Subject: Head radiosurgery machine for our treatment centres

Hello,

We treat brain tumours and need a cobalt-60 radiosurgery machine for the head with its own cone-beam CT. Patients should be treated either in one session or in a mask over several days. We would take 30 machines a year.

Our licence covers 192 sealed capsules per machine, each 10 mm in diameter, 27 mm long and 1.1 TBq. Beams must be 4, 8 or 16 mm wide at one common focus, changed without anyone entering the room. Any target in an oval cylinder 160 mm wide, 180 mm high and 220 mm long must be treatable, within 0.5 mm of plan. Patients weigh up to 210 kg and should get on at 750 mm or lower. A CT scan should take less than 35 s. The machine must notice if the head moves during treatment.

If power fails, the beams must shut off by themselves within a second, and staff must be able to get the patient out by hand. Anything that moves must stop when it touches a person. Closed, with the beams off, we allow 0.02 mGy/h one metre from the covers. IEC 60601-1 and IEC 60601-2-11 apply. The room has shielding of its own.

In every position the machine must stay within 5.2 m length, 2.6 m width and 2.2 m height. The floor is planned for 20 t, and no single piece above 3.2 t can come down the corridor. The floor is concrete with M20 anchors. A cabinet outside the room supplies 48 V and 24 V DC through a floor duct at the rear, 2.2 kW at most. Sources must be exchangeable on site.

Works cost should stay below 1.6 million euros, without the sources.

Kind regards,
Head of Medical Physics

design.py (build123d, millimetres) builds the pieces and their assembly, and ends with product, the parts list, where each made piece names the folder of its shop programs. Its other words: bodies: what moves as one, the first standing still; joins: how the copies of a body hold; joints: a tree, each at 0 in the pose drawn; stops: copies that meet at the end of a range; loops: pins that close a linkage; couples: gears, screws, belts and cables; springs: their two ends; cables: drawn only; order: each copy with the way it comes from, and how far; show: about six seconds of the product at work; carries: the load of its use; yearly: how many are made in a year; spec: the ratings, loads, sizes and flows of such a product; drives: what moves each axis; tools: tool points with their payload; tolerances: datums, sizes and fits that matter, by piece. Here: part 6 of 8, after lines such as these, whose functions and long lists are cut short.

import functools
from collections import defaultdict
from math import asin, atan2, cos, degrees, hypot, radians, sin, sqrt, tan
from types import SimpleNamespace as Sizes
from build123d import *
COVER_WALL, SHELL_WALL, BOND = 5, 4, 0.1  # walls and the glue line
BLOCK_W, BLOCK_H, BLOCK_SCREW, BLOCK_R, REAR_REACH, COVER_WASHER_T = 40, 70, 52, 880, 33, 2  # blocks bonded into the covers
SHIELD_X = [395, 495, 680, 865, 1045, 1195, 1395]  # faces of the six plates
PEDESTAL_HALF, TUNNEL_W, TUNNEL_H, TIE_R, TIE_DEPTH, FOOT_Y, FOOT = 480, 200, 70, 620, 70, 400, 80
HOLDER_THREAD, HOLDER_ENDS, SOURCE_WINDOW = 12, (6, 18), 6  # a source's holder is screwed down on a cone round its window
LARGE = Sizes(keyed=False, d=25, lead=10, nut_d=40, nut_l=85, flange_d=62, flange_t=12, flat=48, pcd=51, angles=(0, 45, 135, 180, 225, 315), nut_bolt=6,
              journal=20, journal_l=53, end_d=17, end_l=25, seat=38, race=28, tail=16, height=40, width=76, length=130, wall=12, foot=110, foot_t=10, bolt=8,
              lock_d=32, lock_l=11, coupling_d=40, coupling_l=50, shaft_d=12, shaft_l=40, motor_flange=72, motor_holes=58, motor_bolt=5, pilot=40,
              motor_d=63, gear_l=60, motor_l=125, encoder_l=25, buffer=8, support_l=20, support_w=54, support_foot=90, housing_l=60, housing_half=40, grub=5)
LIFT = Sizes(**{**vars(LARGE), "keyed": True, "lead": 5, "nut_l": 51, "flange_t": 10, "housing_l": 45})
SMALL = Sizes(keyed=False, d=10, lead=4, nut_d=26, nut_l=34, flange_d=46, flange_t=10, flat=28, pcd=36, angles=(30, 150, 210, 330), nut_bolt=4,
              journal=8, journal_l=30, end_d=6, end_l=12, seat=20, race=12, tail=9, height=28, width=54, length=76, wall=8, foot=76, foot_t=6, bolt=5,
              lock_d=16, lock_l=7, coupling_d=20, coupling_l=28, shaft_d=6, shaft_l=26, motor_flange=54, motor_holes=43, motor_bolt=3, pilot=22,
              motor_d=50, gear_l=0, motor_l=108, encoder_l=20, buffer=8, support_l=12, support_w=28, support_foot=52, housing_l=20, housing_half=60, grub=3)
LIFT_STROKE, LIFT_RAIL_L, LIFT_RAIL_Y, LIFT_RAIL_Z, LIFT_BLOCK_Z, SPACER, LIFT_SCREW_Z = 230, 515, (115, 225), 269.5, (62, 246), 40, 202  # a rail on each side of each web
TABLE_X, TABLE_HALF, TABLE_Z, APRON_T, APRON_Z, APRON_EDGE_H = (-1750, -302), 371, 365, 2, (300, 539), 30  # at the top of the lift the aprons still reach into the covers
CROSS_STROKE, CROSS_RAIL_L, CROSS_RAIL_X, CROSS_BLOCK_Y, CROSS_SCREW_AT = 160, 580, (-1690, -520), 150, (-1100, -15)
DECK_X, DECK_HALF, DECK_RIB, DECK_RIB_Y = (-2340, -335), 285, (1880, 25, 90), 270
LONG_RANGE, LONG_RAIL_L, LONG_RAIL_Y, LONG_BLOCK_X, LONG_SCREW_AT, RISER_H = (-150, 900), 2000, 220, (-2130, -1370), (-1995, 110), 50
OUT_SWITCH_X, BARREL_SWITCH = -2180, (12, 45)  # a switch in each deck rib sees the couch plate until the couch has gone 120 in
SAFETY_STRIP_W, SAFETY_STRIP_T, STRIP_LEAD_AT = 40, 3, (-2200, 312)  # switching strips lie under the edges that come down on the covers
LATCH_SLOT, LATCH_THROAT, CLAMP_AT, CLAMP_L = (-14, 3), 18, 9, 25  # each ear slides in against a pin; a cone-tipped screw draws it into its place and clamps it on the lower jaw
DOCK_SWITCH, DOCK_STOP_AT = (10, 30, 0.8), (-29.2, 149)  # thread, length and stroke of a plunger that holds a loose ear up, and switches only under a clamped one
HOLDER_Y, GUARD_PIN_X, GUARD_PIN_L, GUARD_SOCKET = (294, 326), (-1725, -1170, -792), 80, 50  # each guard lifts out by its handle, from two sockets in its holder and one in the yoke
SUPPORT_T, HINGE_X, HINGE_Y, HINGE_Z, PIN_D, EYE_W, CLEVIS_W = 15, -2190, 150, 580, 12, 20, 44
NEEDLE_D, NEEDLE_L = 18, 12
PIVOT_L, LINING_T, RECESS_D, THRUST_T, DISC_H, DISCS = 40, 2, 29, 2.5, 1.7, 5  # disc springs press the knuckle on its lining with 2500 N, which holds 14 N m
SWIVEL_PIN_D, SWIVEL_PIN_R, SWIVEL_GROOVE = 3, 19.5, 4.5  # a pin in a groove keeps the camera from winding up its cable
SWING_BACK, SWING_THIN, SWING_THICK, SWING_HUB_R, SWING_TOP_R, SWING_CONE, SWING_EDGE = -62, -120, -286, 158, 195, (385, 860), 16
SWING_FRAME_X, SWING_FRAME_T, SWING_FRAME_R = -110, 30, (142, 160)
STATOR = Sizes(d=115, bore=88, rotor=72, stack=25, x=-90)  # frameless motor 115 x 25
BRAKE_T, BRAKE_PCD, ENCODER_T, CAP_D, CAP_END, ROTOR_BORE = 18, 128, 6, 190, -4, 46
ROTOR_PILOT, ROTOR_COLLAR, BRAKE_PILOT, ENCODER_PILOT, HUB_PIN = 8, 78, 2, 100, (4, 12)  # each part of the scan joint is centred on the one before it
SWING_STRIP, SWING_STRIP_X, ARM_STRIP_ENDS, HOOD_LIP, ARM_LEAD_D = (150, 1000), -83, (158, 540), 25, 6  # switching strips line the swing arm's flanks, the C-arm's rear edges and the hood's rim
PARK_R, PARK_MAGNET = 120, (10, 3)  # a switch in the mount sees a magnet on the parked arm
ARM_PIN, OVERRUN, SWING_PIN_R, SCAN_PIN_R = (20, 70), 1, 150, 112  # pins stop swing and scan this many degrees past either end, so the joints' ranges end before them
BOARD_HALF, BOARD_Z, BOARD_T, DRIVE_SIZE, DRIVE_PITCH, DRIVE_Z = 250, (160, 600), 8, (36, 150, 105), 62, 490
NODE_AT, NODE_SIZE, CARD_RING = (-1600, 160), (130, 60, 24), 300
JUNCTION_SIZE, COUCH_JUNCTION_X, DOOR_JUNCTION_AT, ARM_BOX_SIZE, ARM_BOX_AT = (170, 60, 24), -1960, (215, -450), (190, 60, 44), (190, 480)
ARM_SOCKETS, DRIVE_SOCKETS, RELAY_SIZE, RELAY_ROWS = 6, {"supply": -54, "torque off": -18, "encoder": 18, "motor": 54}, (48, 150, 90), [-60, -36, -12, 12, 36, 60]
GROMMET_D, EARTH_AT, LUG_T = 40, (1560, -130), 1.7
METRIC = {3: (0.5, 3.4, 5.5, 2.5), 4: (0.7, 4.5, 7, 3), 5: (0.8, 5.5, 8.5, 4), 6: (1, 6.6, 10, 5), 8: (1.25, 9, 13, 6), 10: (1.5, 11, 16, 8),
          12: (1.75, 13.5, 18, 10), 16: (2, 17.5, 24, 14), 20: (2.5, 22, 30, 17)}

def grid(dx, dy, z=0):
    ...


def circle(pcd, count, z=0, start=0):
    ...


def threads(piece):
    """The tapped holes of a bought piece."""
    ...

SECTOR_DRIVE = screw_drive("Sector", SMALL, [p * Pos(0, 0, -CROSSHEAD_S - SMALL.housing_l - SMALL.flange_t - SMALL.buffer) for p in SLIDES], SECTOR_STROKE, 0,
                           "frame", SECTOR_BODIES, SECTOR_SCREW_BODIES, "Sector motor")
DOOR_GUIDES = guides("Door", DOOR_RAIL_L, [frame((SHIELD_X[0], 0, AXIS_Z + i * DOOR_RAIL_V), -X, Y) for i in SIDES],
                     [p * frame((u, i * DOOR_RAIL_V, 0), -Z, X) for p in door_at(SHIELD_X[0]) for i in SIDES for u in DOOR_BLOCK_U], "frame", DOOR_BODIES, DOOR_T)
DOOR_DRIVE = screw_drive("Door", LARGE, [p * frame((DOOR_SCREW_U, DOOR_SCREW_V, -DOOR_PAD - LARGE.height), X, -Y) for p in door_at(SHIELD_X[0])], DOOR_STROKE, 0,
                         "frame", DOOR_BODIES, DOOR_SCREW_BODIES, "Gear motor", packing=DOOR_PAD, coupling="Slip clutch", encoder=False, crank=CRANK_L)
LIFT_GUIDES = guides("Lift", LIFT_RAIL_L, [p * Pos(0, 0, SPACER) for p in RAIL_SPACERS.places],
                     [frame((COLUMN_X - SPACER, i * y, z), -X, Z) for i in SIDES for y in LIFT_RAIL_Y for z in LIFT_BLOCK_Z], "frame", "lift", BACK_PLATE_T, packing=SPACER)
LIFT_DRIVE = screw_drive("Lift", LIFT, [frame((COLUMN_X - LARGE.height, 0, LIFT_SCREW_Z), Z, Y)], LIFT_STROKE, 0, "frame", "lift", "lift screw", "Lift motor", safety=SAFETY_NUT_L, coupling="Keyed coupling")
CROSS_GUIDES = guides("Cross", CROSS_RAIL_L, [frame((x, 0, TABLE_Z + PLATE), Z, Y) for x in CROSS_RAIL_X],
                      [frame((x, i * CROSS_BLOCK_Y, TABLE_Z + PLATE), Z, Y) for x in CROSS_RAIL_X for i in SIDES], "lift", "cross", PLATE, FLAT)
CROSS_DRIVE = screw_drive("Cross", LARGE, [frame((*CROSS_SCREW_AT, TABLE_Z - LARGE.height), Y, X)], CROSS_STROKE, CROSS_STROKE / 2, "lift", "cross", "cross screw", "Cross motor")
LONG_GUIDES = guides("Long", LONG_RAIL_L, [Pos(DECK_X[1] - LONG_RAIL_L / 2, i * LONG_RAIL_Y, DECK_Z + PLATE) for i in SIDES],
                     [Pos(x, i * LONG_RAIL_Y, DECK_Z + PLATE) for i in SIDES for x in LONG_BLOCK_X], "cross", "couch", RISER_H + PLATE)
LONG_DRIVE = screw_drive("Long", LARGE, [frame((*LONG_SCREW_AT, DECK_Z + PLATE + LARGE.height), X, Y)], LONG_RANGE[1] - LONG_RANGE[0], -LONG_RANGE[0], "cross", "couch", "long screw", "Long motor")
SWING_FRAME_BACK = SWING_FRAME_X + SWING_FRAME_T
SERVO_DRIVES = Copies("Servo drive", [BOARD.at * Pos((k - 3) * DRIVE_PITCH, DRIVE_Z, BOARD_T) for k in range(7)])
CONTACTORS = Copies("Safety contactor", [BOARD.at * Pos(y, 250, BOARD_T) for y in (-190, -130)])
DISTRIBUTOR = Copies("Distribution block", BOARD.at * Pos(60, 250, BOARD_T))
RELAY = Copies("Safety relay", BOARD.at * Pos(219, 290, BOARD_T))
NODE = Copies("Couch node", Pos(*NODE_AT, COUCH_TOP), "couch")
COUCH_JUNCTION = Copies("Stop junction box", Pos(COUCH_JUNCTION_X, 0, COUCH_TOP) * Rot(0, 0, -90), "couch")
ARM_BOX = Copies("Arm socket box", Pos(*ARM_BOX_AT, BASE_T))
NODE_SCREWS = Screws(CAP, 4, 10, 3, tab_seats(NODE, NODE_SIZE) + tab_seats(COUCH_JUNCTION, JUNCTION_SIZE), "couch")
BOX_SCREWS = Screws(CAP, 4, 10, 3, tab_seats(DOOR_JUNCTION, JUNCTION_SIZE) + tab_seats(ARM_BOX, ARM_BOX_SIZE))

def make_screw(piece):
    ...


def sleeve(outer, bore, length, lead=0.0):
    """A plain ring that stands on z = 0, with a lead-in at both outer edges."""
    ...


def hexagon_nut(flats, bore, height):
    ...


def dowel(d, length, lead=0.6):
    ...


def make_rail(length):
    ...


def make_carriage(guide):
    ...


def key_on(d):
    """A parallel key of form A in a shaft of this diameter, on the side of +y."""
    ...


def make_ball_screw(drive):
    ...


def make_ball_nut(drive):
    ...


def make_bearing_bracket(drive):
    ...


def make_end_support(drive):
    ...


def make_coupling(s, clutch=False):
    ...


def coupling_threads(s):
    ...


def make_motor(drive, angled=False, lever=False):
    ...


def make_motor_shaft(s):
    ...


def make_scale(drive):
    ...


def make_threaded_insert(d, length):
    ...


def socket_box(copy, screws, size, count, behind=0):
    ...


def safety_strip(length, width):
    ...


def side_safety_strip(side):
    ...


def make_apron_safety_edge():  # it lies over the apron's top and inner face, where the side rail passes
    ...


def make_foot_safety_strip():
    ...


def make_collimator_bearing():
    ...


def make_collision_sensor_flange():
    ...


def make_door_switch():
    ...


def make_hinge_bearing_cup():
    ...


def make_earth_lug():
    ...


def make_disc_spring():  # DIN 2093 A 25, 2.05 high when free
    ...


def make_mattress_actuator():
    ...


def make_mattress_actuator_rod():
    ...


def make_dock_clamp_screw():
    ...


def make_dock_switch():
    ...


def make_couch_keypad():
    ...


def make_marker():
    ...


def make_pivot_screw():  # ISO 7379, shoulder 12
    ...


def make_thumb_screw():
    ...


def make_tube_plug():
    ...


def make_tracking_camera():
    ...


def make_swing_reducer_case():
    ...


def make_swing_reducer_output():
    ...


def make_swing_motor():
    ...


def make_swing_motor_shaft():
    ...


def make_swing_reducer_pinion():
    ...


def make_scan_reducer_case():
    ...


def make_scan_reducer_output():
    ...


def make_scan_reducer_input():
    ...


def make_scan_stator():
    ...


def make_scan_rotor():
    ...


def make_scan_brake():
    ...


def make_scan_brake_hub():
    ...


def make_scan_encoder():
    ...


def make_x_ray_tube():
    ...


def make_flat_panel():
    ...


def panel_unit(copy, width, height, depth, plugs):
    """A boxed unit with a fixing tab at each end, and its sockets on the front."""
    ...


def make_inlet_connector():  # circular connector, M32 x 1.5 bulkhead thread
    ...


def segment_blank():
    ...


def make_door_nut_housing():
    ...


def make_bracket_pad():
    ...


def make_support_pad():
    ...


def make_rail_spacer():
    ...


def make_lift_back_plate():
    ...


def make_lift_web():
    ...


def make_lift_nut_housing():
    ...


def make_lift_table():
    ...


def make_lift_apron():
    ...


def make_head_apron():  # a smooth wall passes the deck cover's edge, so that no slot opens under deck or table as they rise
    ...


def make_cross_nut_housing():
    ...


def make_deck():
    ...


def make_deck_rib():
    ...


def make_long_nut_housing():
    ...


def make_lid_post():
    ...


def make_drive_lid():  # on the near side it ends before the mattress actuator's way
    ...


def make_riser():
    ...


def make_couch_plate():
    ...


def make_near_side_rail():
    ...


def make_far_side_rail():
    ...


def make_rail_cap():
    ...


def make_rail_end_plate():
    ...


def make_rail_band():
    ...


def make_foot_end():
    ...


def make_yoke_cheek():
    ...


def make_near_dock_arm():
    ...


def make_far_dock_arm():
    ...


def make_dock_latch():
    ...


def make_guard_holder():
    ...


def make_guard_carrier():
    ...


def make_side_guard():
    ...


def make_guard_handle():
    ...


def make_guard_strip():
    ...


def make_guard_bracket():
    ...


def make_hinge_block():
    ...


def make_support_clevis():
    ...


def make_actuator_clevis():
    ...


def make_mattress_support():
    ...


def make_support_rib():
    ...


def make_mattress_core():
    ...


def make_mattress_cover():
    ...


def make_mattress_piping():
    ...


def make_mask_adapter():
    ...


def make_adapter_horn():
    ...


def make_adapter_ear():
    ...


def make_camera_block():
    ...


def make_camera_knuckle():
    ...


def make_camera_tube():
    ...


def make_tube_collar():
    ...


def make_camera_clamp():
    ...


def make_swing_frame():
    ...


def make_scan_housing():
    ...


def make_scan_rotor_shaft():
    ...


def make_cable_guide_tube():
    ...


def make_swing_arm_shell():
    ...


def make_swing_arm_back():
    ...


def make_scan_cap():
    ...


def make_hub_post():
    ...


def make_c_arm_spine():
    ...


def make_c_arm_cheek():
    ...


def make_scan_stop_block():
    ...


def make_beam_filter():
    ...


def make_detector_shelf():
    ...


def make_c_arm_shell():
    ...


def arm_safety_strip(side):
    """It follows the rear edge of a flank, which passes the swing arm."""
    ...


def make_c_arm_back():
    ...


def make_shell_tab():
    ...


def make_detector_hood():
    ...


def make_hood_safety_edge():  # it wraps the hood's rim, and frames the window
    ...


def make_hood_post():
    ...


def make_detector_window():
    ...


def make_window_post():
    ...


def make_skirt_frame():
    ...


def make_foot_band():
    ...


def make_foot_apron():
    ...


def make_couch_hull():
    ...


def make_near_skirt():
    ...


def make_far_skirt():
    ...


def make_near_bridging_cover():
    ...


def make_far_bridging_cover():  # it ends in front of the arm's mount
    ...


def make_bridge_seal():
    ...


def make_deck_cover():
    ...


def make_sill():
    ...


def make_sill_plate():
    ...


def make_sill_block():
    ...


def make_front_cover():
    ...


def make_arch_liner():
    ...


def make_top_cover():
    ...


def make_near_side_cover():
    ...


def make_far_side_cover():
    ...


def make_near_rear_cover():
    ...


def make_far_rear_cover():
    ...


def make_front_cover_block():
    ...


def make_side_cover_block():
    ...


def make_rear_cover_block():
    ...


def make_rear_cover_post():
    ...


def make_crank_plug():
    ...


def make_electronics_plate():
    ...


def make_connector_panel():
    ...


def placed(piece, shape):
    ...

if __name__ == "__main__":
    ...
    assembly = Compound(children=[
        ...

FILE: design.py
        *placed("Bearing bracket", make_bearing_bracket(LONG_DRIVE)),  # Bearing bracket
        *placed("Bracket inner ring", sleeve(LARGE.race, LARGE.journal, LARGE.seat)),  # Bracket inner ring
        *placed("Lock nut", sleeve(LARGE.lock_d, LARGE.journal, LARGE.lock_l, 0.5)),  # Lock nut
        *placed("Slip clutch", make_coupling(LARGE, clutch=True)),  # Slip clutch
        *placed("Gear motor", make_motor(DOOR_DRIVE)),  # Gear motor
        *placed("Gear motor shaft", make_motor_shaft(LARGE)),  # Gear motor shaft
        *placed("End support", make_end_support(LONG_DRIVE)),  # End support
        *placed("Buffer", sleeve(LARGE.nut_d - 2, LARGE.race + 2, LARGE.buffer)),  # Buffer
        *placed("Door nut housing", make_door_nut_housing()),  # Door nut housing
        *placed("Bracket pad", make_bracket_pad()),  # Bracket pad
        *placed("Support pad", make_support_pad()),  # Support pad
        *placed("Door switch", make_door_switch()),  # Door switch
        *placed("Rail spacer", make_rail_spacer()),  # Rail spacer
        *placed("Lift rail", make_rail(LIFT_RAIL_L)),  # Lift rail
        *placed("Lift carriage", make_carriage(LIFT_GUIDES)),  # Lift carriage
        *placed("Lift ball screw", make_ball_screw(LIFT_DRIVE)),  # Lift ball screw
        *placed("Lift ball nut", make_ball_nut(LIFT_DRIVE)),  # Lift ball nut
        *placed("Keyed coupling", make_coupling(LIFT)),  # Keyed coupling
        *placed("Lift motor", make_motor(LIFT_DRIVE, angled=True)),  # Lift motor
        *placed("Lift motor shaft", make_motor_shaft(LIFT)),  # Lift motor shaft
        *placed("Lift nut housing", make_lift_nut_housing()),  # Lift nut housing
        *placed("Dowel 10x30", dowel(10, 30)),  # Dowel 10x30
        *placed("Parallel key", key_on(LIFT.end_d)),  # Parallel key
        *placed("Lift scale", make_scale(LIFT_DRIVE)),  # Lift scale
        *placed("Lift back plate", make_lift_back_plate()),  # Lift back plate
        *placed("Lift web", make_lift_web()),  # Lift web
        *placed("Lift table", make_lift_table()),  # Lift table
        *placed("Lift apron", make_lift_apron()),  # Lift apron
        *placed("Apron safety edge", make_apron_safety_edge()),  # Apron safety edge
        *placed("Head apron", make_head_apron()),  # Head apron
        *placed("Cross rail", make_rail(CROSS_RAIL_L)),  # Cross rail
        *placed("Cross carriage", make_carriage(CROSS_GUIDES)),  # Cross carriage
        *placed("Cross ball screw", make_ball_screw(CROSS_DRIVE)),  # Cross ball screw
        *placed("Cross ball nut", make_ball_nut(CROSS_DRIVE)),  # Cross ball nut
        *placed("Coupling", make_coupling(LARGE)),  # Coupling
        *placed("Cross motor", make_motor(CROSS_DRIVE)),  # Cross motor
        *placed("Cross motor shaft", make_motor_shaft(LARGE)),  # Cross motor shaft
        *placed("Cross nut housing", make_cross_nut_housing()),  # Cross nut housing
        *placed("Cross scale", make_scale(CROSS_DRIVE)),  # Cross scale
        *placed("Deck", make_deck()),  # Deck
        *placed("Deck rib", make_deck_rib()),  # Deck rib
        *placed("Deck safety strip", safety_strip(SAFETY_STRIP_W, 2 * DECK_HALF - 20)),  # Deck safety strip
        *placed("Long rail", make_rail(LONG_RAIL_L)),  # Long rail
        *placed("Long carriage", make_carriage(LONG_GUIDES)),  # Long carriage
        *placed("Long ball screw", make_ball_screw(LONG_DRIVE)),  # Long ball screw
        *placed("Long ball nut", make_ball_nut(LONG_DRIVE)),  # Long ball nut
        *placed("Long motor", make_motor(LONG_DRIVE, lever=True)),  # Long motor
        *placed("Long motor shaft", make_motor_shaft(LARGE)),  # Long motor shaft
        *placed("Long nut housing", make_long_nut_housing()),  # Long nut housing
        *placed("Long scale", make_scale(LONG_DRIVE)),  # Long scale
        *placed("Drive lid", make_drive_lid()),  # Drive lid
        *placed("Lid post", make_lid_post()),  # Lid post
        *placed("Couch position switch", dowel(*BARREL_SWITCH, 0.3)),  # Couch position switch
        *placed("Riser", make_riser()),  # Riser
        *placed("Couch plate", make_couch_plate()),  # Couch plate
        *placed("Near side rail", make_near_side_rail()),  # Near side rail
        *placed("Far side rail", make_far_side_rail()),  # Far side rail
        *placed("Rail cap", make_rail_cap()),  # Rail cap
        *placed("Rail band", make_rail_band()),  # Rail band
        *placed("Rail end plate", make_rail_end_plate()),  # Rail end plate
        *placed("Near side safety strip", side_safety_strip(-1)),  # Near side safety strip
        *placed("Far side safety strip", side_safety_strip(1)),  # Far side safety strip
        *placed("Foot safety strip", make_foot_safety_strip()),  # Foot safety strip
        *placed("Foot end", make_foot_end()),  # Foot end
        *placed("Yoke cheek", make_yoke_cheek()),  # Yoke cheek
        *placed("Near dock arm", make_near_dock_arm()),  # Near dock arm
        *placed("Far dock arm", make_far_dock_arm()),  # Far dock arm
        *placed("Dock latch", make_dock_latch()),  # Dock latch
        *placed("Dock clamp screw", make_dock_clamp_screw()),  # Dock clamp screw
        *placed("Dock switch", make_dock_switch()),  # Dock switch
        *placed("Couch keypad", make_couch_keypad()),  # Couch keypad
        *placed("Guard holder", make_guard_holder()),  # Guard holder
        *placed("Guard carrier", make_guard_carrier()),  # Guard carrier
        *placed("Guard pin", dowel(PIN_D, GUARD_PIN_L, 1.5)),  # Guard pin
        *placed("Side guard", make_side_guard()),  # Side guard
        *placed("Guard strip", make_guard_strip()),  # Guard strip
        *placed("Guard bracket", make_guard_bracket()),  # Guard bracket
        *placed("Guard handle", make_guard_handle()),  # Guard handle
        *placed("Hinge block", make_hinge_block()),  # Hinge block
        *placed("Hinge bearing cup", make_hinge_bearing_cup()),  # Hinge bearing cup
        *placed("Hinge bearing needles", sleeve(NEEDLE_D - 2.02, PIN_D + 0.02, NEEDLE_L - 2.2)),  # Hinge bearing needles
        *placed("Support clevis", make_support_clevis()),  # Support clevis
        *placed("Actuator clevis", make_actuator_clevis()),  # Actuator clevis
        *placed("Mattress actuator", make_mattress_actuator()),  # Mattress actuator
        *placed("Mattress actuator rod", make_mattress_actuator_rod()),  # Mattress actuator rod
        *placed("Mattress support", make_mattress_support()),  # Mattress support
        *placed("Support rib", make_support_rib()),  # Support rib
        *placed("Mattress core", make_mattress_core()),  # Mattress core
        *placed("Mattress cover", make_mattress_cover()),  # Mattress cover
        *placed("Mattress piping", make_mattress_piping()),  # Mattress piping
        *placed("Mask adapter", make_mask_adapter()),  # Mask adapter
        *placed("Horn insert", make_threaded_insert(5, 10)),  # Horn insert
        *placed("Adapter horn", make_adapter_horn()),  # Adapter horn
        *placed("Adapter ear", make_adapter_ear()),  # Adapter ear
        *placed("Marker", make_marker()),  # Marker
        *placed("Camera block", make_camera_block()),  # Camera block
        *placed("Pivot screw", make_pivot_screw()),  # Pivot screw
        *placed("Friction washer", sleeve(40, 12.2, LINING_T)),  # Friction washer
        *placed("Thrust washer", sleeve(28, 12.2, THRUST_T)),  # Thrust washer
        *placed("Disc spring", make_disc_spring()),  # Disc spring
        *placed("Stop pin", dowel(8, 30)),  # Stop pin
        *placed("Camera knuckle", make_camera_knuckle()),  # Camera knuckle
        *placed("Camera tube", make_camera_tube()),  # Camera tube
        *placed("Tube collar", make_tube_collar()),  # Tube collar
        *placed("Swivel stop pin", dowel(SWIVEL_PIN_D, 12)),  # Swivel stop pin
        *placed("Tube plug", make_tube_plug()),  # Tube plug
        *placed("Camera clamp", make_camera_clamp()),  # Camera clamp
        *placed("Thumb screw", make_thumb_screw()),  # Thumb screw
        *placed("Tracking camera", make_tracking_camera()),  # Tracking camera
        *placed("Swing reducer output", make_swing_reducer_output()),  # Swing reducer output
        *placed("Swing reducer case", make_swing_reducer_case()),  # Swing reducer case
        *placed("Swing reducer pinion", make_swing_reducer_pinion()),  # Swing reducer pinion
        *placed("Swing motor", make_swing_motor()),  # Swing motor
        *placed("Swing motor shaft", make_swing_motor_shaft()),  # Swing motor shaft
        *placed("Swing frame", make_swing_frame()),  # Swing frame
        *placed("Scan housing", make_scan_housing()),  # Scan housing
        *placed("Scan reducer case", make_scan_reducer_case()),  # Scan reducer case
        *placed("Scan reducer output", make_scan_reducer_output()),  # Scan reducer output
        *placed("Scan reducer input", make_scan_reducer_input()),  # Scan reducer input
        *placed("Scan rotor shaft", make_scan_rotor_shaft()),  # Scan rotor shaft
        *placed("Scan stator", make_scan_stator()),  # Scan stator
        *placed("Scan rotor", make_scan_rotor()),  # Scan rotor
        *placed("Scan brake", make_scan_brake()),  # Scan brake
        *placed("Scan brake hub", make_scan_brake_hub()),  # Scan brake hub
        *placed("Brake hub pin", dowel(*HUB_PIN)),  # Brake hub pin
        *placed("Scan encoder", make_scan_encoder()),  # Scan encoder
        *placed("Scan encoder ring", sleeve(STATOR.bore, STATOR.rotor, ENCODER_T - 1)),  # Scan encoder ring
        *placed("Cable guide tube", make_cable_guide_tube()),  # Cable guide tube
        *placed("Swing arm shell", make_swing_arm_shell()),  # Swing arm shell
        *placed("Swing arm back", make_swing_arm_back()),  # Swing arm back
        *placed("Scan cap", make_scan_cap()),  # Scan cap
        *placed("Cover spacer", sleeve(10, 5.3, SWING_BACK - SHELL_WALL - SWING_FRAME_BACK)),  # Cover spacer
        *placed("Shell spacer", sleeve(12, 5.5, SWING_FRAME_X - SWING_THIN - SHELL_WALL)),  # Shell spacer
        *placed("Hub post", make_hub_post()),  # Hub post
        *placed("Swing safety strip", safety_strip(SWING_STRIP[1] - SWING_STRIP[0], SAFETY_STRIP_W)),  # Swing safety strip
        *placed("Park switch", dowel(*BARREL_SWITCH, 0.3)),  # Park switch
        *placed("Park magnet", dowel(*PARK_MAGNET, 0.3)),  # Park magnet
        *placed("Arm stop pin", dowel(*ARM_PIN, 2)),  # Arm stop pin
        *placed("C-arm spine", make_c_arm_spine()),  # C-arm spine
        *placed("C-arm cheek", make_c_arm_cheek()),  # C-arm cheek
        *placed("Scan stop block", make_scan_stop_block()),  # Scan stop block
        *placed("X-ray tube", make_x_ray_tube()),  # X-ray tube
        *placed("Beam filter", make_beam_filter()),  # Beam filter
        *placed("Detector shelf", make_detector_shelf()),  # Detector shelf
        *placed("Flat panel", make_flat_panel()),  # Flat panel
        *placed("C-arm back", make_c_arm_back()),  # C-arm back
        *placed("C-arm shell", make_c_arm_shell()),  # C-arm shell
        *placed("Shell tab", make_shell_tab()),  # Shell tab
        *placed("Detector hood", make_detector_hood()),  # Detector hood
        *placed("Hood post", make_hood_post()),  # Hood post
        *placed("Detector window", make_detector_window()),  # Detector window
        *placed("Window post", make_window_post()),  # Window post
        *placed("Near C-arm safety strip", arm_safety_strip(-1)),  # Near C-arm safety strip
        *placed("Far C-arm safety strip", arm_safety_strip(1)),  # Far C-arm safety strip
        *placed("Hood safety edge", make_hood_safety_edge()),  # Hood safety edge
        *placed("Skirt frame", make_skirt_frame()),  # Skirt frame
        *placed("Foot band", make_foot_band()),  # Foot band
        *placed("Foot apron", make_foot_apron()),  # Foot apron
        *placed("Couch hull", make_couch_hull()),  # Couch hull
        *placed("Hull washer", sleeve(16, 5.5, 3)),  # Hull washer
        *placed("Near skirt", make_near_skirt()),  # Near skirt
        *placed("Far skirt", make_far_skirt()),  # Far skirt
        *placed("Near bridging cover", make_near_bridging_cover()),  # Near bridging cover
        *placed("Far bridging cover", make_far_bridging_cover()),  # Far bridging cover
        *placed("Bridge seal", make_bridge_seal()),  # Bridge seal
        *placed("Deck cover", make_deck_cover()),  # Deck cover
        *placed("Cover safety strip", safety_strip(SAFETY_STRIP_W, 2 * TABLE_HALF)),  # Cover safety strip
        *placed("Sill", make_sill()),  # Sill
        *placed("Sill plate", make_sill_plate()),  # Sill plate
        *placed("Sill block", make_sill_block()),  # Sill block
        *placed("Cover grommet", sleeve(GROMMET_D - 0.1, GROMMET_D - 6, 14)),  # Cover grommet
        *placed("Front cover", make_front_cover()),  # Front cover
        *placed("Arch liner", make_arch_liner()),  # Arch liner
        *placed("Top cover", make_top_cover()),  # Top cover
        *placed("Near side cover", make_near_side_cover()),  # Near side cover
        *placed("Far side cover", make_far_side_cover()),  # Far side cover
        *placed("Crank plug", make_crank_plug()),  # Crank plug
        *placed("Near rear cover", make_near_rear_cover()),  # Near rear cover
        *placed("Far rear cover", make_far_rear_cover()),  # Far rear cover
        *placed("Front cover block", make_front_cover_block()),  # Front cover block
        *placed("Threaded insert", make_threaded_insert(8, 12)),  # Threaded insert
        *placed("Side cover block", make_side_cover_block()),  # Side cover block
        *placed("Cover pin", dowel(10, 40)),  # Cover pin
        *placed("Rear cover block", make_rear_cover_block()),  # Rear cover block
        *placed("Cover washer", sleeve(24, 8.4, COVER_WASHER_T)),  # Cover washer
        *placed("Rear cover post", make_rear_cover_post()),  # Rear cover post
        *placed("Electronics plate", make_electronics_plate()),  # Electronics plate
        *placed("Servo drive", panel_unit(SERVO_DRIVES, *DRIVE_SIZE, [(0, y) for y in DRIVE_SOCKETS.values()])),  # Servo drive
        *placed("Safety contactor", panel_unit(CONTACTORS, 45, 80, 90, [(0, 0), *((x, y) for x, y, _ in grid(24, 48))])),  # Safety contactor
        *placed("Distribution block", panel_unit(DISTRIBUTOR, 260, 80, 50, [(x, y) for x in range(-110, 111, 20) for y in (-22, 22)])),  # Distribution block
        *placed("Safety relay", panel_unit(RELAY, *RELAY_SIZE, [(x, y) for x in (-16, 0, 16) for y in RELAY_ROWS])),  # Safety relay
        *placed("Couch node", socket_box(NODE, NODE_SCREWS, NODE_SIZE, 6)),  # Couch node
        *placed("Stop junction box", socket_box(COUCH_JUNCTION, NODE_SCREWS, JUNCTION_SIZE, 8, 1)),  # Stop junction box
        *placed("Arm socket box", socket_box(ARM_BOX, BOX_SCREWS, ARM_BOX_SIZE, ARM_SOCKETS, ARM_SOCKETS)),  # Arm socket box
        *placed("Connector panel", make_connector_panel()),  # Connector panel
        *placed("Inlet connector", make_inlet_connector()),  # Inlet connector
        *placed("Earth lug", make_earth_lug()),  # Earth lug
        *placed("Inlet nut", hexagon_nut(36, 32, 5)),  # Inlet nut
        *placed("Countersunk screw M4x12", make_screw("Countersunk screw M4x12")),  # Countersunk screw M4x12
        *placed("Countersunk screw M4x16", make_screw("Countersunk screw M4x16")),  # Countersunk screw M4x16
        *placed("Countersunk screw M4x20", make_screw("Countersunk screw M4x20")),  # Countersunk screw M4x20
        *placed("Countersunk screw M5x16", make_screw("Countersunk screw M5x16")),  # Countersunk screw M5x16
        *placed("Countersunk screw M5x20", make_screw("Countersunk screw M5x20")),  # Countersunk screw M5x20
        *placed("Countersunk screw M5x25", make_screw("Countersunk screw M5x25")),  # Countersunk screw M5x25
        *placed("Countersunk screw M5x30", make_screw("Countersunk screw M5x30")),  # Countersunk screw M5x30
        *placed("Countersunk screw M6x20", make_screw("Countersunk screw M6x20")),  # Countersunk screw M6x20
        *placed("Countersunk screw M6x30", make_screw("Countersunk screw M6x30")),  # Countersunk screw M6x30
        *placed("Countersunk screw M6x40", make_screw("Countersunk screw M6x40")),  # Countersunk screw M6x40
        *placed("Countersunk screw M6x55", make_screw("Countersunk screw M6x55")),  # Countersunk screw M6x55
        *placed("Countersunk screw M8x25", make_screw("Countersunk screw M8x25")),  # Countersunk screw M8x25

        *placed("Countersunk screw M8x30", make_screw("Countersunk screw M8x30")),  # Countersunk screw M8x30
        *placed("Countersunk screw M8x35", make_screw("Countersunk screw M8x35")),  # Countersunk screw M8x35
        *placed("Countersunk screw M8x45", make_screw("Countersunk screw M8x45")),  # Countersunk screw M8x45
        *placed("Countersunk screw M10x40", make_screw("Countersunk screw M10x40")),  # Countersunk screw M10x40
        *placed("Countersunk screw M12x45", make_screw("Countersunk screw M12x45")),  # Countersunk screw M12x45
        *placed("Countersunk screw M12x70", make_screw("Countersunk screw M12x70")),  # Countersunk screw M12x70
        *placed("Countersunk screw M12x120", make_screw("Countersunk screw M12x120")),  # Countersunk screw M12x120
        *placed("Set screw M3x6", make_screw("Set screw M3x6")),  # Set screw M3x6
        *placed("Set screw M5x8", make_screw("Set screw M5x8")),  # Set screw M5x8
        *placed("Set screw M5x10", make_screw("Set screw M5x10")),  # Set screw M5x10
        *placed("Set screw M20x40", make_screw("Set screw M20x40")),  # Set screw M20x40
        *placed("Cap screw M3x12", make_screw("Cap screw M3x12")),  # Cap screw M3x12
        *placed("Cap screw M3x16", make_screw("Cap screw M3x16")),  # Cap screw M3x16
        *placed("Cap screw M3x20", make_screw("Cap screw M3x20")),  # Cap screw M3x20
        *placed("Cap screw M4x10", make_screw("Cap screw M4x10")),  # Cap screw M4x10
        *placed("Cap screw M4x16", make_screw("Cap screw M4x16")),  # Cap screw M4x16
        *placed("Cap screw M4x20", make_screw("Cap screw M4x20")),  # Cap screw M4x20
        *placed("Cap screw M4x30", make_screw("Cap screw M4x30")),  # Cap screw M4x30
        *placed("Cap screw M4x35", make_screw("Cap screw M4x35")),  # Cap screw M4x35
        *placed("Cap screw M4x85", make_screw("Cap screw M4x85")),  # Cap screw M4x85
        *placed("Cap screw M5x16", make_screw("Cap screw M5x16")),  # Cap screw M5x16
        *placed("Cap screw M5x20", make_screw("Cap screw M5x20")),  # Cap screw M5x20
        *placed("Cap screw M5x25", make_screw("Cap screw M5x25")),  # Cap screw M5x25
        *placed("Cap screw M6x12", make_screw("Cap screw M6x12")),  # Cap screw M6x12
        *placed("Cap screw M6x16", make_screw("Cap screw M6x16")),  # Cap screw M6x16
        *placed("Cap screw M6x20", make_screw("Cap screw M6x20")),  # Cap screw M6x20
        *placed("Cap screw M6x25", make_screw("Cap screw M6x25")),  # Cap screw M6x25
        *placed("Cap screw M6x30", make_screw("Cap screw M6x30")),  # Cap screw M6x30
        *placed("Cap screw M6x35", make_screw("Cap screw M6x35")),  # Cap screw M6x35
        *placed("Cap screw M8x25", make_screw("Cap screw M8x25")),  # Cap screw M8x25
        *placed("Cap screw M8x30", make_screw("Cap screw M8x30")),  # Cap screw M8x30
        *placed("Cap screw M8x35", make_screw("Cap screw M8x35")),  # Cap screw M8x35
        *placed("Cap screw M8x45", make_screw("Cap screw M8x45")),  # Cap screw M8x45
        *placed("Cap screw M8x50", make_screw("Cap screw M8x50")),  # Cap screw M8x50
        *placed("Cap screw M8x55", make_screw("Cap screw M8x55")),  # Cap screw M8x55
        *placed("Cap screw M8x60", make_screw("Cap screw M8x60")),  # Cap screw M8x60
        *placed("Cap screw M8x70", make_screw("Cap screw M8x70")),  # Cap screw M8x70
        *placed("Cap screw M8x80", make_screw("Cap screw M8x80")),  # Cap screw M8x80
        *placed("Cap screw M8x100", make_screw("Cap screw M8x100")),  # Cap screw M8x100
        *placed("Cap screw M8x120", make_screw("Cap screw M8x120")),  # Cap screw M8x120
        *placed("Cap screw M10x30", make_screw("Cap screw M10x30")),  # Cap screw M10x30
        *placed("Cap screw M10x40", make_screw("Cap screw M10x40")),  # Cap screw M10x40
        *placed("Cap screw M10x45", make_screw("Cap screw M10x45")),  # Cap screw M10x45
        *placed("Cap screw M12x80", make_screw("Cap screw M12x80")),  # Cap screw M12x80
        *placed("Cap screw M12x170", make_screw("Cap screw M12x170")),  # Cap screw M12x170
        *placed("Cap screw M16x70", make_screw("Cap screw M16x70")),  # Cap screw M16x70
        *placed("Cap screw M16x100", make_screw("Cap screw M16x100")),  # Cap screw M16x100
        *placed("Cap screw M16x160", make_screw("Cap screw M16x160")),  # Cap screw M16x160
        *placed("Cap screw M16x280", make_screw("Cap screw M16x280")),  # Cap screw M16x280
        *placed("Cap screw M20x110", make_screw("Cap screw M20x110")),  # Cap screw M20x110
        *placed("Button screw M4x12", make_screw("Button screw M4x12")),  # Button screw M4x12
        *placed("Button screw M4x16", make_screw("Button screw M4x16")),  # Button screw M4x16
        *placed("Button screw M5x12", make_screw("Button screw M5x12")),  # Button screw M5x12
        *placed("Button screw M5x16", make_screw("Button screw M5x16")),  # Button screw M5x16
        *placed("Button screw M5x30", make_screw("Button screw M5x30")),  # Button screw M5x30
        *placed("Button screw M6x20", make_screw("Button screw M6x20")),  # Button screw M6x20
        *placed("Button screw M6x25", make_screw("Button screw M6x25")),  # Button screw M6x25
        *placed("Button screw M6x30", make_screw("Button screw M6x30")),  # Button screw M6x30
        *placed("Button screw M8x50", make_screw("Button screw M8x50")),  # Button screw M8x50
        *placed("Stud M6x20", make_screw("Stud M6x20")),  # Stud M6x20
        *placed("Stud M6x24", make_screw("Stud M6x24")),  # Stud M6x24
        *placed("Stud M10x30", make_screw("Stud M10x30")),  # Stud M10x30
        *placed("Stud M16x50", make_screw("Stud M16x50")),  # Stud M16x50
        *placed("Stud M20x1000", make_screw("Stud M20x1000")),  # Stud M20x1000
    ])


def screw_threads(drive):
    s = drive.s
    return [{"male": True, "d": s.d, "pitch": s.lead, "from": [0, 0, 0], "to": [0, 0, drive.thread]}, {"male": True, "d": s.journal, "pitch": 1, "from": [0, 0, -s.journal_l], "to": [0, 0, -s.seat]}]


def nut_threads(drive):
    return [{"male": False, "d": drive.s.d, "pitch": drive.s.lead, "from": [0, 0, 0], "to": [0, 0, drive.s.nut_l]}]


for bought_with_threads in (segment_blank, make_collimator_bearing, make_collision_sensor_flange, make_tracking_camera, make_swing_reducer_case, make_swing_reducer_output, make_swing_motor_shaft, make_scan_reducer_output, make_scan_reducer_input,
                            make_x_ray_tube, make_flat_panel, *(functools.partial(make_carriage, g) for g in (DOOR_GUIDES, LIFT_GUIDES, CROSS_GUIDES, LONG_GUIDES)),
                            *(functools.partial(make_bearing_bracket, d) for d in (DOOR_DRIVE, SECTOR_DRIVE))):
    bought_with_threads()

TIE_THREADS = [{"male": False, "d": 20, "pitch": 2.5, "from": [x, y, z], "to": [x, y, z - TIE_DEPTH]} for x, y, z in circle(2 * TIE_R, 6, SHIELD_X[1] - SHIELD_X[0])]
PIECES = {
    "Base plate": {"folder": "base_plate", "material": "mild steel S235", "finish": "#4a4f58 paint"},
    "Lift column": {"folder": "lift_column", "material": "mild steel S235", "finish": "#4a4f58 paint"},
    "Column gusset": {"folder": "column_gusset", "material": "mild steel S235", "finish": "#4a4f58 paint"},
    "Cable bush": {"bought": "rubber cable bush 80 x 70 x 40", "material": "rubber", "finish": "black rubber", "grams": 55},
    "Arm mount": {"folder": "arm_mount", "material": "mild steel S235", "finish": "#e4e4dd paint"},
    "Mount foot": {"folder": "mount_foot", "material": "mild steel S235", "finish": "#e4e4dd paint"},
    "Mount facing": {"folder": "mount_facing", "material": "aluminium 5052-H32", "finish": "#e4e4dd paint"},
    "Front shield": {"folder": "front_shield", "material": "mild steel S235", "finish": "#59616b paint", "threads": TIE_THREADS},
    "First shield ring": {"folder": "first_shield_ring", "material": "mild steel S235", "finish": "#59616b paint"},
    "Second shield ring": {"folder": "second_shield_ring", "material": "mild steel S235", "finish": "#59616b paint"},
    "Third shield ring": {"folder": "third_shield_ring", "material": "mild steel S235", "finish": "#59616b paint"},
    "First shield core": {"folder": "first_shield_core", "material": "mild steel S235", "finish": "#59616b paint"},
    "Second shield core": {"folder": "second_shield_core", "material": "mild steel S235", "finish": "#59616b paint"},
    "Third shield core": {"folder": "third_shield_core", "material": "mild steel S235", "finish": "#59616b paint"},
    "Channel bar": {"folder": "channel_bar", "material": "mild steel S235", "finish": "zinc steel"},
    "Rear shield": {"folder": "rear_shield", "material": "mild steel S235", "finish": "#59616b paint"},
    "Back shield": {"folder": "back_shield", "material": "mild steel S235", "finish": "#59616b paint"},
    "Washer M20": {"bought": "ISO7089 M20"},
    "Nut M20": {"bought": "ISO4032 M20"},
    "Shield foot": {"folder": "shield_foot", "material": "mild steel S235", "finish": "#59616b paint"},
    "Shield dowel": {"bought": "ISO2338 20x60"},
    "Relieved pin": {"bought": "hardened diamond locating pin 20 m6 x 60, head g6, lands 3 wide", "material": "hardened steel, 60 HRC", "finish": "ground steel", "grams": 115},
    "Shield shim": {"bought": "laminated peel shim 90 x 160 x 3, layers of 0.05", "material": "stainless steel", "finish": "stainless steel", "grams": 340},
    "Loading plug nose": {"folder": "loading_plug_nose", "material": "mild steel S235", "finish": "#59616b paint"},
    "Loading plug body": {"folder": "loading_plug_body", "material": "mild steel S235", "finish": "#59616b paint"},
    "Loading plug head": {"folder": "loading_plug_head", "material": "mild steel S235", "finish": "#59616b paint"},
    "Mouth shield": {"bought": "shielding ring segment of sintered tungsten alloy, 18 g/cm3, ground to order", "material": "tungsten heavy alloy", "finish": "#6f7378 metal", "grams": 114000},
    "Door frame": {"folder": "door_frame", "material": "mild steel S235", "finish": "#59616b paint"},
    "Beam stop": {"folder": "beam_stop", "material": "mild steel S235", "finish": "#59616b paint"},
    "Beam stop post": {"folder": "beam_stop_post", "material": "mild steel S235", "finish": "zinc steel"},
    "Collimator segment": {"bought": "collimator segment of sintered tungsten alloy, 18 g/cm3, ground and channelled to order", "material": "tungsten heavy alloy", "finish": "#6f7378 metal", "grams": 200000, "threads": threads("Collimator segment")},
    "Collimator faceplate": {"folder": "collimator_faceplate", "material": "mild steel S235", "finish": "zinc steel"},
    "Collimator bearing": {"bought": "bolted crossed roller bearing 330 x 560 x 50, static 680 kN, with a dowel hole and a slot in each ring", "material": "bearing steel", "finish": "ground steel", "grams": 57000, "threads": threads("Collimator bearing")},
    "Dowel 12x40": {"bought": "hardened dowel pin 12 m6 x 40, steel, ISO 8734", "material": "hardened steel, 60 HRC", "finish": "ground steel", "grams": 35.5},
    "Lock rod": {"folder": "lock_rod", "material": "stainless steel 420", "finish": "stainless steel"},
    "Lock rod keeper": {"folder": "lock_rod_keeper", "material": "mild steel S235", "finish": "zinc steel"},
    "Inner shield": {"folder": "inner_shield", "material": "mild steel S235", "finish": "#59616b paint"},
    "Collision sensor": {"bought": "collision sensor 130, sprung to its middle, trips at 20 N m and 0.2 degrees, two opening contacts 24 V", "material": "aluminium", "finish": "aluminium", "grams": 2300},
    "Collision sensor flange": {"bought": "collision sensor 130, sprung to its middle, trips at 20 N m and 0.2 degrees, two opening contacts 24 V", "material": "aluminium", "finish": "aluminium", "grams": 450, "threads": threads("Collision sensor flange")},
    "Collision cap": {"folder": "collision_cap", "material": "aluminium 1050-H14", "finish": "aluminium"},
    "Sector": {"folder": "sector", "material": "aluminium 6061-T6", "finish": "aluminium"},
    "Sealed source": {"bought": "sealed source capsule 10 x 27 in a screw holder M12, licensed supply (inactive dummy in the shop)", "material": "stainless steel", "finish": "stainless steel", "grams": 21, "threads": [{"male": True, "d": HOLDER_THREAD, "pitch": METRIC[HOLDER_THREAD][0], "from": [0, 0, HOLDER_ENDS[1]], "to": [0, 0, HOLDER_ENDS[0]]}]},
    "Sector shaft": {"folder": "sector_shaft", "material": "stainless steel 304", "finish": "stainless steel"},
    "Drive rod": {"folder": "drive_rod", "material": "stainless steel 420", "finish": "stainless steel"},
    "Rod bush": {"bought": "graphite bush 16 x 20 x 30", "material": "sintered bronze", "finish": "#3a3632 metal", "grams": 22},
    "Guide pin": {"folder": "guide_pin", "material": "stainless steel 420", "finish": "stainless steel"},
    "Sector drive foot": {"folder": "sector_drive_foot", "material": "aluminium 6061-T6", "finish": "aluminium"},
    "Return spring": {"folder": "return_spring", "material": "spring steel", "finish": "spring steel"},
    "Sector ball screw": {"bought": "ball screw and nut 10 x 4, thread 110 long, 4.6 kN", "material": "bearing steel", "finish": "bright steel", "grams": 75, "threads": screw_threads(SECTOR_DRIVE)},
    "Sector ball nut": {"bought": "ball screw and nut 10 x 4, thread 110 long, 4.6 kN", "material": "bearing steel", "finish": "grey steel", "grams": 150, "threads": nut_threads(SECTOR_DRIVE)},
    "Sector bearing bracket": {"bought": "ball screw support unit with motor bracket, paired angular contact bearings, bore 8", "material": "steel", "finish": "blackened steel", "grams": 480, "threads": threads("Sector bearing bracket")},
    "Sector bracket inner ring": {"bought": "ball screw support unit with motor bracket, paired angular contact bearings, bore 8", "material": "bearing steel", "finish": "bright steel", "grams": 10},
    "Sector lock nut": {"bought": "bearing lock nut M8x1", "material": "steel", "finish": "blackened steel", "grams": 8, "threads": [{"male": False, "d": 8, "pitch": 1, "from": [0, 0, 0], "to": [0, 0, SMALL.lock_l]}]},
    "Sector coupling": {"bought": "bellows coupling 20 x 28, bores 6, 1.5 N m", "material": "aluminium", "finish": "aluminium", "grams": 20, "threads": coupling_threads(SMALL)},
    "Sector motor": {"bought": "DC servo motor 24 V 40 W, 0.4 N m at 2 A and 880 rpm, with 500-pulse encoder", "material": "steel", "finish": "#22242a paint", "grams": 1100},
    "Sector motor shaft": {"bought": "DC servo motor 24 V 40 W, 0.4 N m at 2 A and 880 rpm, with 500-pulse encoder", "material": "steel C45", "finish": "steel", "grams": 10},
    "Sector end support": {"bought": "ball screw end support with ball bearing, bore 8", "material": "steel", "finish": "blackened steel", "grams": 100},
    "Sector buffer": {"bought": "polyurethane buffer ring 24 x 14 x 8, 80 Shore A", "material": "rubber", "finish": "#c9772b rubber", "grams": 3},
    "Crosshead": {"folder": "crosshead", "material": "aluminium 6061-T6", "finish": "aluminium"},
    "Star knob": {"bought": "star knob 40 with stud M8 x 20, DIN 6336", "material": "PA6", "finish": "black plastic", "grams": 26, "threads": [{"male": True, "d": 8, "pitch": 1.25, "from": [0, 0, 0], "to": [0, 0, -20]}]},
    "Encoder head": {"bought": "absolute linear encoder read head 5 V, 0.001 mm", "material": "aluminium", "finish": "black plastic", "grams": 15},
    "Sector scale": {"bought": "absolute linear encoder scale, self-adhesive, 80 long", "material": "stainless steel", "finish": "stainless steel", "grams": 10},
    "Sector drive bed": {"folder": "sector_drive_bed", "material": "aluminium 6061-T6", "finish": "aluminium"},
    "Home sensor": {"bought": "miniature reflective photo sensor 5 V", "material": "ABS", "finish": "black plastic", "grams": 6},
    "Servo card": {"folder": "servo_card", "material": "FR4", "finish": "green"},
    "Card spacer": {"bought": "spacer sleeve 6 x 3.2 x 8", "material": "PA6", "finish": "white plastic", "grams": 0.2},
    "Door slab": {"folder": "door_slab", "material": "mild steel S235", "finish": "#59616b paint"},
    "Far door back": {"folder": "far_door_back", "material": "mild steel S235", "finish": "#59616b paint"},
    "Near door back": {"folder": "near_door_back", "material": "mild steel S235", "finish": "#59616b paint"},
    "Door shim": {"folder": "door_shim", "material": "mild steel S235", "finish": "zinc steel"},
    "Door rebate bar": {"folder": "door_rebate_bar", "material": "mild steel S235", "finish": "#59616b paint"},
    "Door edge": {"bought": "safety switching edge 12 x 30 x 980, four-wire 24 V, trips at 25 N, 8 mm overtravel", "material": "rubber EPDM", "finish": "#a9abae rubber", "grams": 260},
    "Door facing": {"folder": "door_facing", "material": "aluminium 5052-H32", "finish": "#dedfdc paint"},
    "Door strip": {"folder": "door_strip", "material": "stainless steel 304", "finish": "stainless steel"},
    "Door rail": {"bought": "profile rail and carriage 30, standard, 1500 long, 38.7 kN", "material": "bearing steel", "finish": "ground steel", "grams": 6705},
    "Door carriage": {"bought": "profile rail and carriage 30, standard, 1500 long, 38.7 kN", "material": "bearing steel", "finish": "ground steel", "grams": 880, "threads": threads("Door carriage")},
    "Door ball screw": {"bought": "ball screw and nut 25 x 10, thread 561 long, 29 kN, hexagon end", "material": "bearing steel", "finish": "bright steel", "grams": 2220, "threads": screw_threads(DOOR_DRIVE)},
    "Door ball nut": {"bought": "ball screw and nut 25 x 10, thread 561 long, 29 kN, hexagon end", "material": "bearing steel", "finish": "grey steel", "grams": 572, "threads": nut_threads(DOOR_DRIVE)},
    "Bearing bracket": {"bought": "ball screw support unit with motor bracket, paired angular contact bearings, bore 20, with a dowel hole and a slot", "material": "steel", "finish": "blackened steel", "grams": 3900, "threads": threads("Bearing bracket")},
    "Bracket inner ring": {"bought": "ball screw support unit with motor bracket, paired angular contact bearings, bore 20, with a dowel hole and a slot", "material": "bearing steel", "finish": "bright steel", "grams": 90},
    "Lock nut": {"bought": "bearing lock nut M20x1", "material": "steel", "finish": "blackened steel", "grams": 40, "threads": [{"male": False, "d": 20, "pitch": 1, "from": [0, 0, 0], "to": [0, 0, LARGE.lock_l]}]},
    "Slip clutch": {"bought": "ratcheting safety clutch 40 x 50, bores 12 and 17, set to 0.4 N m", "material": "steel", "finish": "blackened steel", "grams": 300, "threads": coupling_threads(LARGE)},
    "Gear motor": {"bought": "DC servo motor 48 V 250 W with 2000-line encoder and planetary gear 4 to 1, 750 rpm, 3 N m, power-off brake", "material": "steel", "finish": "#22242a paint", "grams": 3050},
    "Gear motor shaft": {"bought": "DC servo motor 48 V 250 W with 2000-line encoder and planetary gear 4 to 1, 750 rpm, 3 N m, power-off brake", "material": "steel C45", "finish": "steel", "grams": 55},
    "End support": {"bought": "ball screw end support with ball bearing, bore 20", "material": "steel", "finish": "blackened steel", "grams": 580},
    "Buffer": {"bought": "polyurethane buffer ring 38 x 30 x 8", "material": "rubber", "finish": "#c9772b rubber", "grams": 4},
    "Door nut housing": {"folder": "door_nut_housing", "material": "aluminium 6061-T6", "finish": "aluminium"},
    "Bracket pad": {"folder": "bracket_pad", "material": "aluminium 6061-T6", "finish": "aluminium"},
    "Support pad": {"folder": "support_pad", "material": "aluminium 6061-T6", "finish": "aluminium"},
    "Door switch": {"bought": "inductive safety switch 24 V, two channels, reach 4 mm", "material": "PA6", "finish": "#d9b310 plastic", "grams": 45},
    "Rail spacer": {"folder": "rail_spacer", "material": "mild steel S235", "finish": "zinc steel"},
    "Lift rail": {"bought": "profile rail and carriage 30, standard, 515 long, 38.7 kN", "material": "bearing steel", "finish": "ground steel", "grams": 2302},
    "Lift carriage": {"bought": "profile rail and carriage 30, standard, 515 long, 38.7 kN", "material": "bearing steel", "finish": "ground steel", "grams": 880, "threads": threads("Lift carriage")},
    "Lift ball screw": {"bought": "ball screw and nut 25 x 5, thread 311 long, 16.9 kN, with safety nut", "material": "bearing steel", "finish": "bright steel", "grams": 1304, "threads": screw_threads(LIFT_DRIVE)},
    "Lift ball nut": {"bought": "ball screw and nut 25 x 5, thread 311 long, 16.9 kN, with safety nut", "material": "bearing steel", "finish": "grey steel", "grams": 470, "threads": nut_threads(LIFT_DRIVE)},
    "Keyed coupling": {"bought": "bellows coupling 40 x 50, steel hubs, bores 12 and 17 with keyways, 30 N m", "material": "steel", "finish": "blackened steel", "grams": 330, "threads": coupling_threads(LIFT)},
    "Lift motor": {"bought": "DC servo motor 48 V 250 W with 2000-line encoder and right-angle planetary gear 30 to 1, 100 rpm, 19 N m, holding brake", "material": "steel", "finish": "#22242a paint", "grams": 3400},
    "Lift motor shaft": {"bought": "DC servo motor 48 V 250 W with 2000-line encoder and right-angle planetary gear 30 to 1, 100 rpm, 19 N m, holding brake", "material": "steel C45", "finish": "steel", "grams": 55},
    "Lift nut housing": {"folder": "lift_nut_housing", "material": "aluminium 6061-T6", "finish": "aluminium"},
    "Dowel 10x30": {"bought": "hardened dowel pin 10 m6 x 30, steel, ISO 8734", "material": "hardened steel, 60 HRC", "finish": "ground steel", "grams": 18.5},
    "Parallel key": {"bought": "round-ended key 5 x 5 x 16", "material": "steel C45", "finish": "steel", "grams": 3},
    "Lift scale": {"bought": "absolute linear encoder scale, self-adhesive, 250 long", "material": "stainless steel", "finish": "stainless steel", "grams": 31},
    "Lift back plate": {"folder": "lift_back_plate", "material": "mild steel S235", "finish": "#4a4f58 paint"},
    "Lift web": {"folder": "lift_web", "material": "mild steel S235", "finish": "#4a4f58 paint"},
    "Lift table": {"folder": "lift_table", "material": "mild steel S235", "finish": "#4a4f58 paint"},
    "Lift apron": {"folder": "lift_apron", "material": "aluminium 5052-H32", "finish": "#3a3c40 paint"},
    "Apron safety edge": {"bought": "safety switching edge, angle profile 30 x 5 x 1395, self-adhesive, four-wire 24 V, trips at 25 N", "material": "rubber EPDM", "finish": "#2e2e31 rubber", "grams": 180},
    "Head apron": {"folder": "head_apron", "material": "aluminium 5052-H32", "finish": "#3a3c40 paint"},
    "Cross rail": {"bought": "profile rail and carriage 30, standard, 580 long, 38.7 kN", "material": "bearing steel", "finish": "ground steel", "grams": 2593},
    "Cross carriage": {"bought": "profile rail and carriage 30, standard, 580 long, 38.7 kN", "material": "bearing steel", "finish": "ground steel", "grams": 880, "threads": threads("Cross carriage")},
    "Cross ball screw": {"bought": "ball screw and nut 25 x 10, thread 261 long, 29 kN", "material": "bearing steel", "finish": "bright steel", "grams": 1127, "threads": screw_threads(CROSS_DRIVE)},
    "Cross ball nut": {"bought": "ball screw and nut 25 x 10, thread 261 long, 29 kN", "material": "bearing steel", "finish": "grey steel", "grams": 572, "threads": nut_threads(CROSS_DRIVE)},
    "Coupling": {"bought": "bellows coupling 40 x 50, bores 12 and 17, 30 N m", "material": "aluminium", "finish": "aluminium", "grams": 140, "threads": coupling_threads(LARGE)},
    "Cross motor": {"bought": "DC servo motor 48 V 250 W with 2000-line encoder and planetary gear 30 to 1, 100 rpm, 19 N m, power-off brake", "material": "steel", "finish": "#22242a paint", "grams": 3250},
    "Cross motor shaft": {"bought": "DC servo motor 48 V 250 W with 2000-line encoder and planetary gear 30 to 1, 100 rpm, 19 N m, power-off brake", "material": "steel C45", "finish": "steel", "grams": 55},
    "Cross nut housing": {"folder": "cross_nut_housing", "material": "aluminium 6061-T6", "finish": "aluminium"},
    "Cross scale": {"bought": "absolute linear encoder scale, self-adhesive, 180 long", "material": "stainless steel", "finish": "stainless steel", "grams": 22},
    "Deck": {"folder": "deck", "material": "mild steel S235", "finish": "#4a4f58 paint"},
    "Deck rib": {"folder": "deck_rib", "material": "mild steel S235", "finish": "#3a3c40 paint"},
    "Deck safety strip": {"bought": "safety switching strip 40 x 3 x 550, self-adhesive, four-wire 24 V, trips at 25 N", "material": "rubber EPDM", "finish": "#2e2e31 rubber", "grams": 85},
    "Long rail": {"bought": "profile rail and carriage 30, standard, 2000 long, 38.7 kN", "material": "bearing steel", "finish": "ground steel", "grams": 8940},
    "Long carriage": {"bought": "profile rail and carriage 30, standard, 2000 long, 38.7 kN", "material": "bearing steel", "finish": "ground steel", "grams": 880, "threads": threads("Long carriage")},
    "Long ball screw": {"bought": "ball screw and nut 25 x 10, thread 1151 long, 29 kN", "material": "bearing steel", "finish": "bright steel", "grams": 4286, "threads": screw_threads(LONG_DRIVE)},
    "Long ball nut": {"bought": "ball screw and nut 25 x 10, thread 1151 long, 29 kN", "material": "bearing steel", "finish": "grey steel", "grams": 572, "threads": nut_threads(LONG_DRIVE)},
    "Long motor": {"bought": "DC servo motor 48 V 250 W with 2000-line encoder and planetary gear 4 to 1, 750 rpm, 3 N m, power-off brake with release lever", "material": "steel", "finish": "#22242a paint", "grams": 3100},
    "Long motor shaft": {"bought": "DC servo motor 48 V 250 W with 2000-line encoder and planetary gear 4 to 1, 750 rpm, 3 N m, power-off brake with release lever", "material": "steel C45", "finish": "steel", "grams": 55},
    "Long nut housing": {"folder": "long_nut_housing", "material": "aluminium 6061-T6", "finish": "aluminium"},
    "Long scale": {"bought": "absolute linear encoder scale, self-adhesive, 1070 long", "material": "stainless steel", "finish": "stainless steel", "grams": 128},
    "Drive lid": {"folder": "drive_lid", "material": "aluminium 5052-H32", "finish": "#3a3c40 paint"},
    "Lid post": {"folder": "lid_post", "material": "aluminium 6061-T6", "finish": "aluminium"},
    "Couch position switch": {"bought": "inductive safety switch 12 x 45, 24 V, flush, reach 6 mm on steel", "material": "stainless steel", "finish": "stainless steel", "grams": 22},
    "Riser": {"folder": "riser", "material": "aluminium 6061-T6", "finish": "aluminium"},
    "Couch plate": {"folder": "couch_plate", "material": "mild steel S235", "finish": "#4a4f58 paint"},
    "Near side rail": {"folder": "near_side_rail", "material": "aluminium 6063-T6", "finish": "#62666f paint"},
    "Far side rail": {"folder": "far_side_rail", "material": "aluminium 6063-T6", "finish": "#62666f paint"},
    "Rail cap": {"folder": "rail_cap", "material": "aluminium 6061-T6", "finish": "aluminium"},
    "Rail band": {"folder": "rail_band", "material": "stainless steel 304", "finish": "stainless steel"},
    "Rail end plate": {"folder": "rail_end_plate", "material": "stainless steel 304", "finish": "stainless steel"},
    "Near side safety strip": {"bought": "safety switching mat 90 x 3 x 1600, cut to shape, right hand, self-adhesive, four-wire 24 V, trips at 25 N", "material": "rubber EPDM", "finish": "#2e2e31 rubber", "grams": 510},
    "Far side safety strip": {"bought": "safety switching mat 90 x 3 x 1600, cut to shape, left hand, self-adhesive, four-wire 24 V, trips at 25 N", "material": "rubber EPDM", "finish": "#2e2e31 rubber", "grams": 510},
    "Foot safety strip": {"bought": "safety switching strip 24 x 3 x 650, curved, self-adhesive, four-wire 24 V, trips at 25 N", "material": "rubber EPDM", "finish": "#2e2e31 rubber", "grams": 60},
    "Foot end": {"folder": "foot_end", "material": "aluminium 6061-T6", "finish": "#62666f paint"},
    "Yoke cheek": {"folder": "yoke_cheek", "material": "aluminium 6061-T6", "finish": "#62666f paint"},
    "Near dock arm": {"folder": "near_dock_arm", "material": "aluminium 6061-T6", "finish": "#62666f paint"},
    "Far dock arm": {"folder": "far_dock_arm", "material": "aluminium 6061-T6", "finish": "#62666f paint"},
    "Dock latch": {"folder": "dock_latch", "material": "stainless steel 420", "finish": "stainless steel"},
    "Dock clamp screw": {"bought": "knurled thumb screw M8 x 25, low head, with hardened cone point", "material": "stainless steel", "finish": "stainless steel", "grams": 30, "threads": [{"male": True, "d": 8, "pitch": 1.25, "from": [0, 0, 3], "to": [0, 0, CLAMP_L]}]},
    "Dock switch": {"bought": "seating switch M10 x 30, 24 V, two channels, plunger of 100 N and 0.8 stroke, switches in its last 0.2", "material": "stainless steel", "finish": "stainless steel", "grams": 14, "threads": [{"male": True, "d": 10, "pitch": 1.5, "from": [0, 0, -0.5], "to": [0, 0, -DOCK_SWITCH[1]]}]},
    "Couch keypad": {"bought": "sealed keypad unit 24 V, 2 keys and a latching stop key with two opening contacts", "material": "ABS", "finish": "#2e2e31 plastic", "grams": 45},
    "Guard holder": {"folder": "guard_holder", "material": "aluminium 6061-T6", "finish": "#7d828c paint"},
    "Guard carrier": {"folder": "guard_carrier", "material": "aluminium 6061-T6", "finish": "#7d828c paint"},
    "Guard pin": {"bought": "hardened dowel pin 12 m6 x 80, steel, ISO 8734", "material": "hardened steel, 60 HRC", "finish": "ground steel", "grams": 70},
    "Side guard": {"folder": "side_guard", "material": "PC", "finish": "clear"},
    "Guard strip": {"folder": "guard_strip", "material": "aluminium 6061-T6", "finish": "#38393c paint"},
    "Guard bracket": {"folder": "guard_bracket", "material": "aluminium 6061-T6", "finish": "#7d828c paint"},
    "Guard handle": {"folder": "guard_handle", "material": "ABS", "finish": "#2e2e31 plastic"},
    "Hinge block": {"folder": "hinge_block", "material": "aluminium 6061-T6", "finish": "aluminium"},
    "Hinge bearing cup": {"bought": "needle roller bearing 12 x 18 x 12, static 7.35 kN", "material": "case-hardened sheet steel", "finish": "bright steel", "grams": 5.5},
    "Hinge bearing needles": {"bought": "needle roller bearing 12 x 18 x 12, static 7.35 kN", "material": "bearing steel", "finish": "bright steel", "grams": 4.5},
    "Support clevis": {"folder": "support_clevis", "material": "aluminium 6061-T6", "finish": "aluminium"},
    "Actuator clevis": {"folder": "actuator_clevis", "material": "aluminium 6061-T6", "finish": "aluminium"},
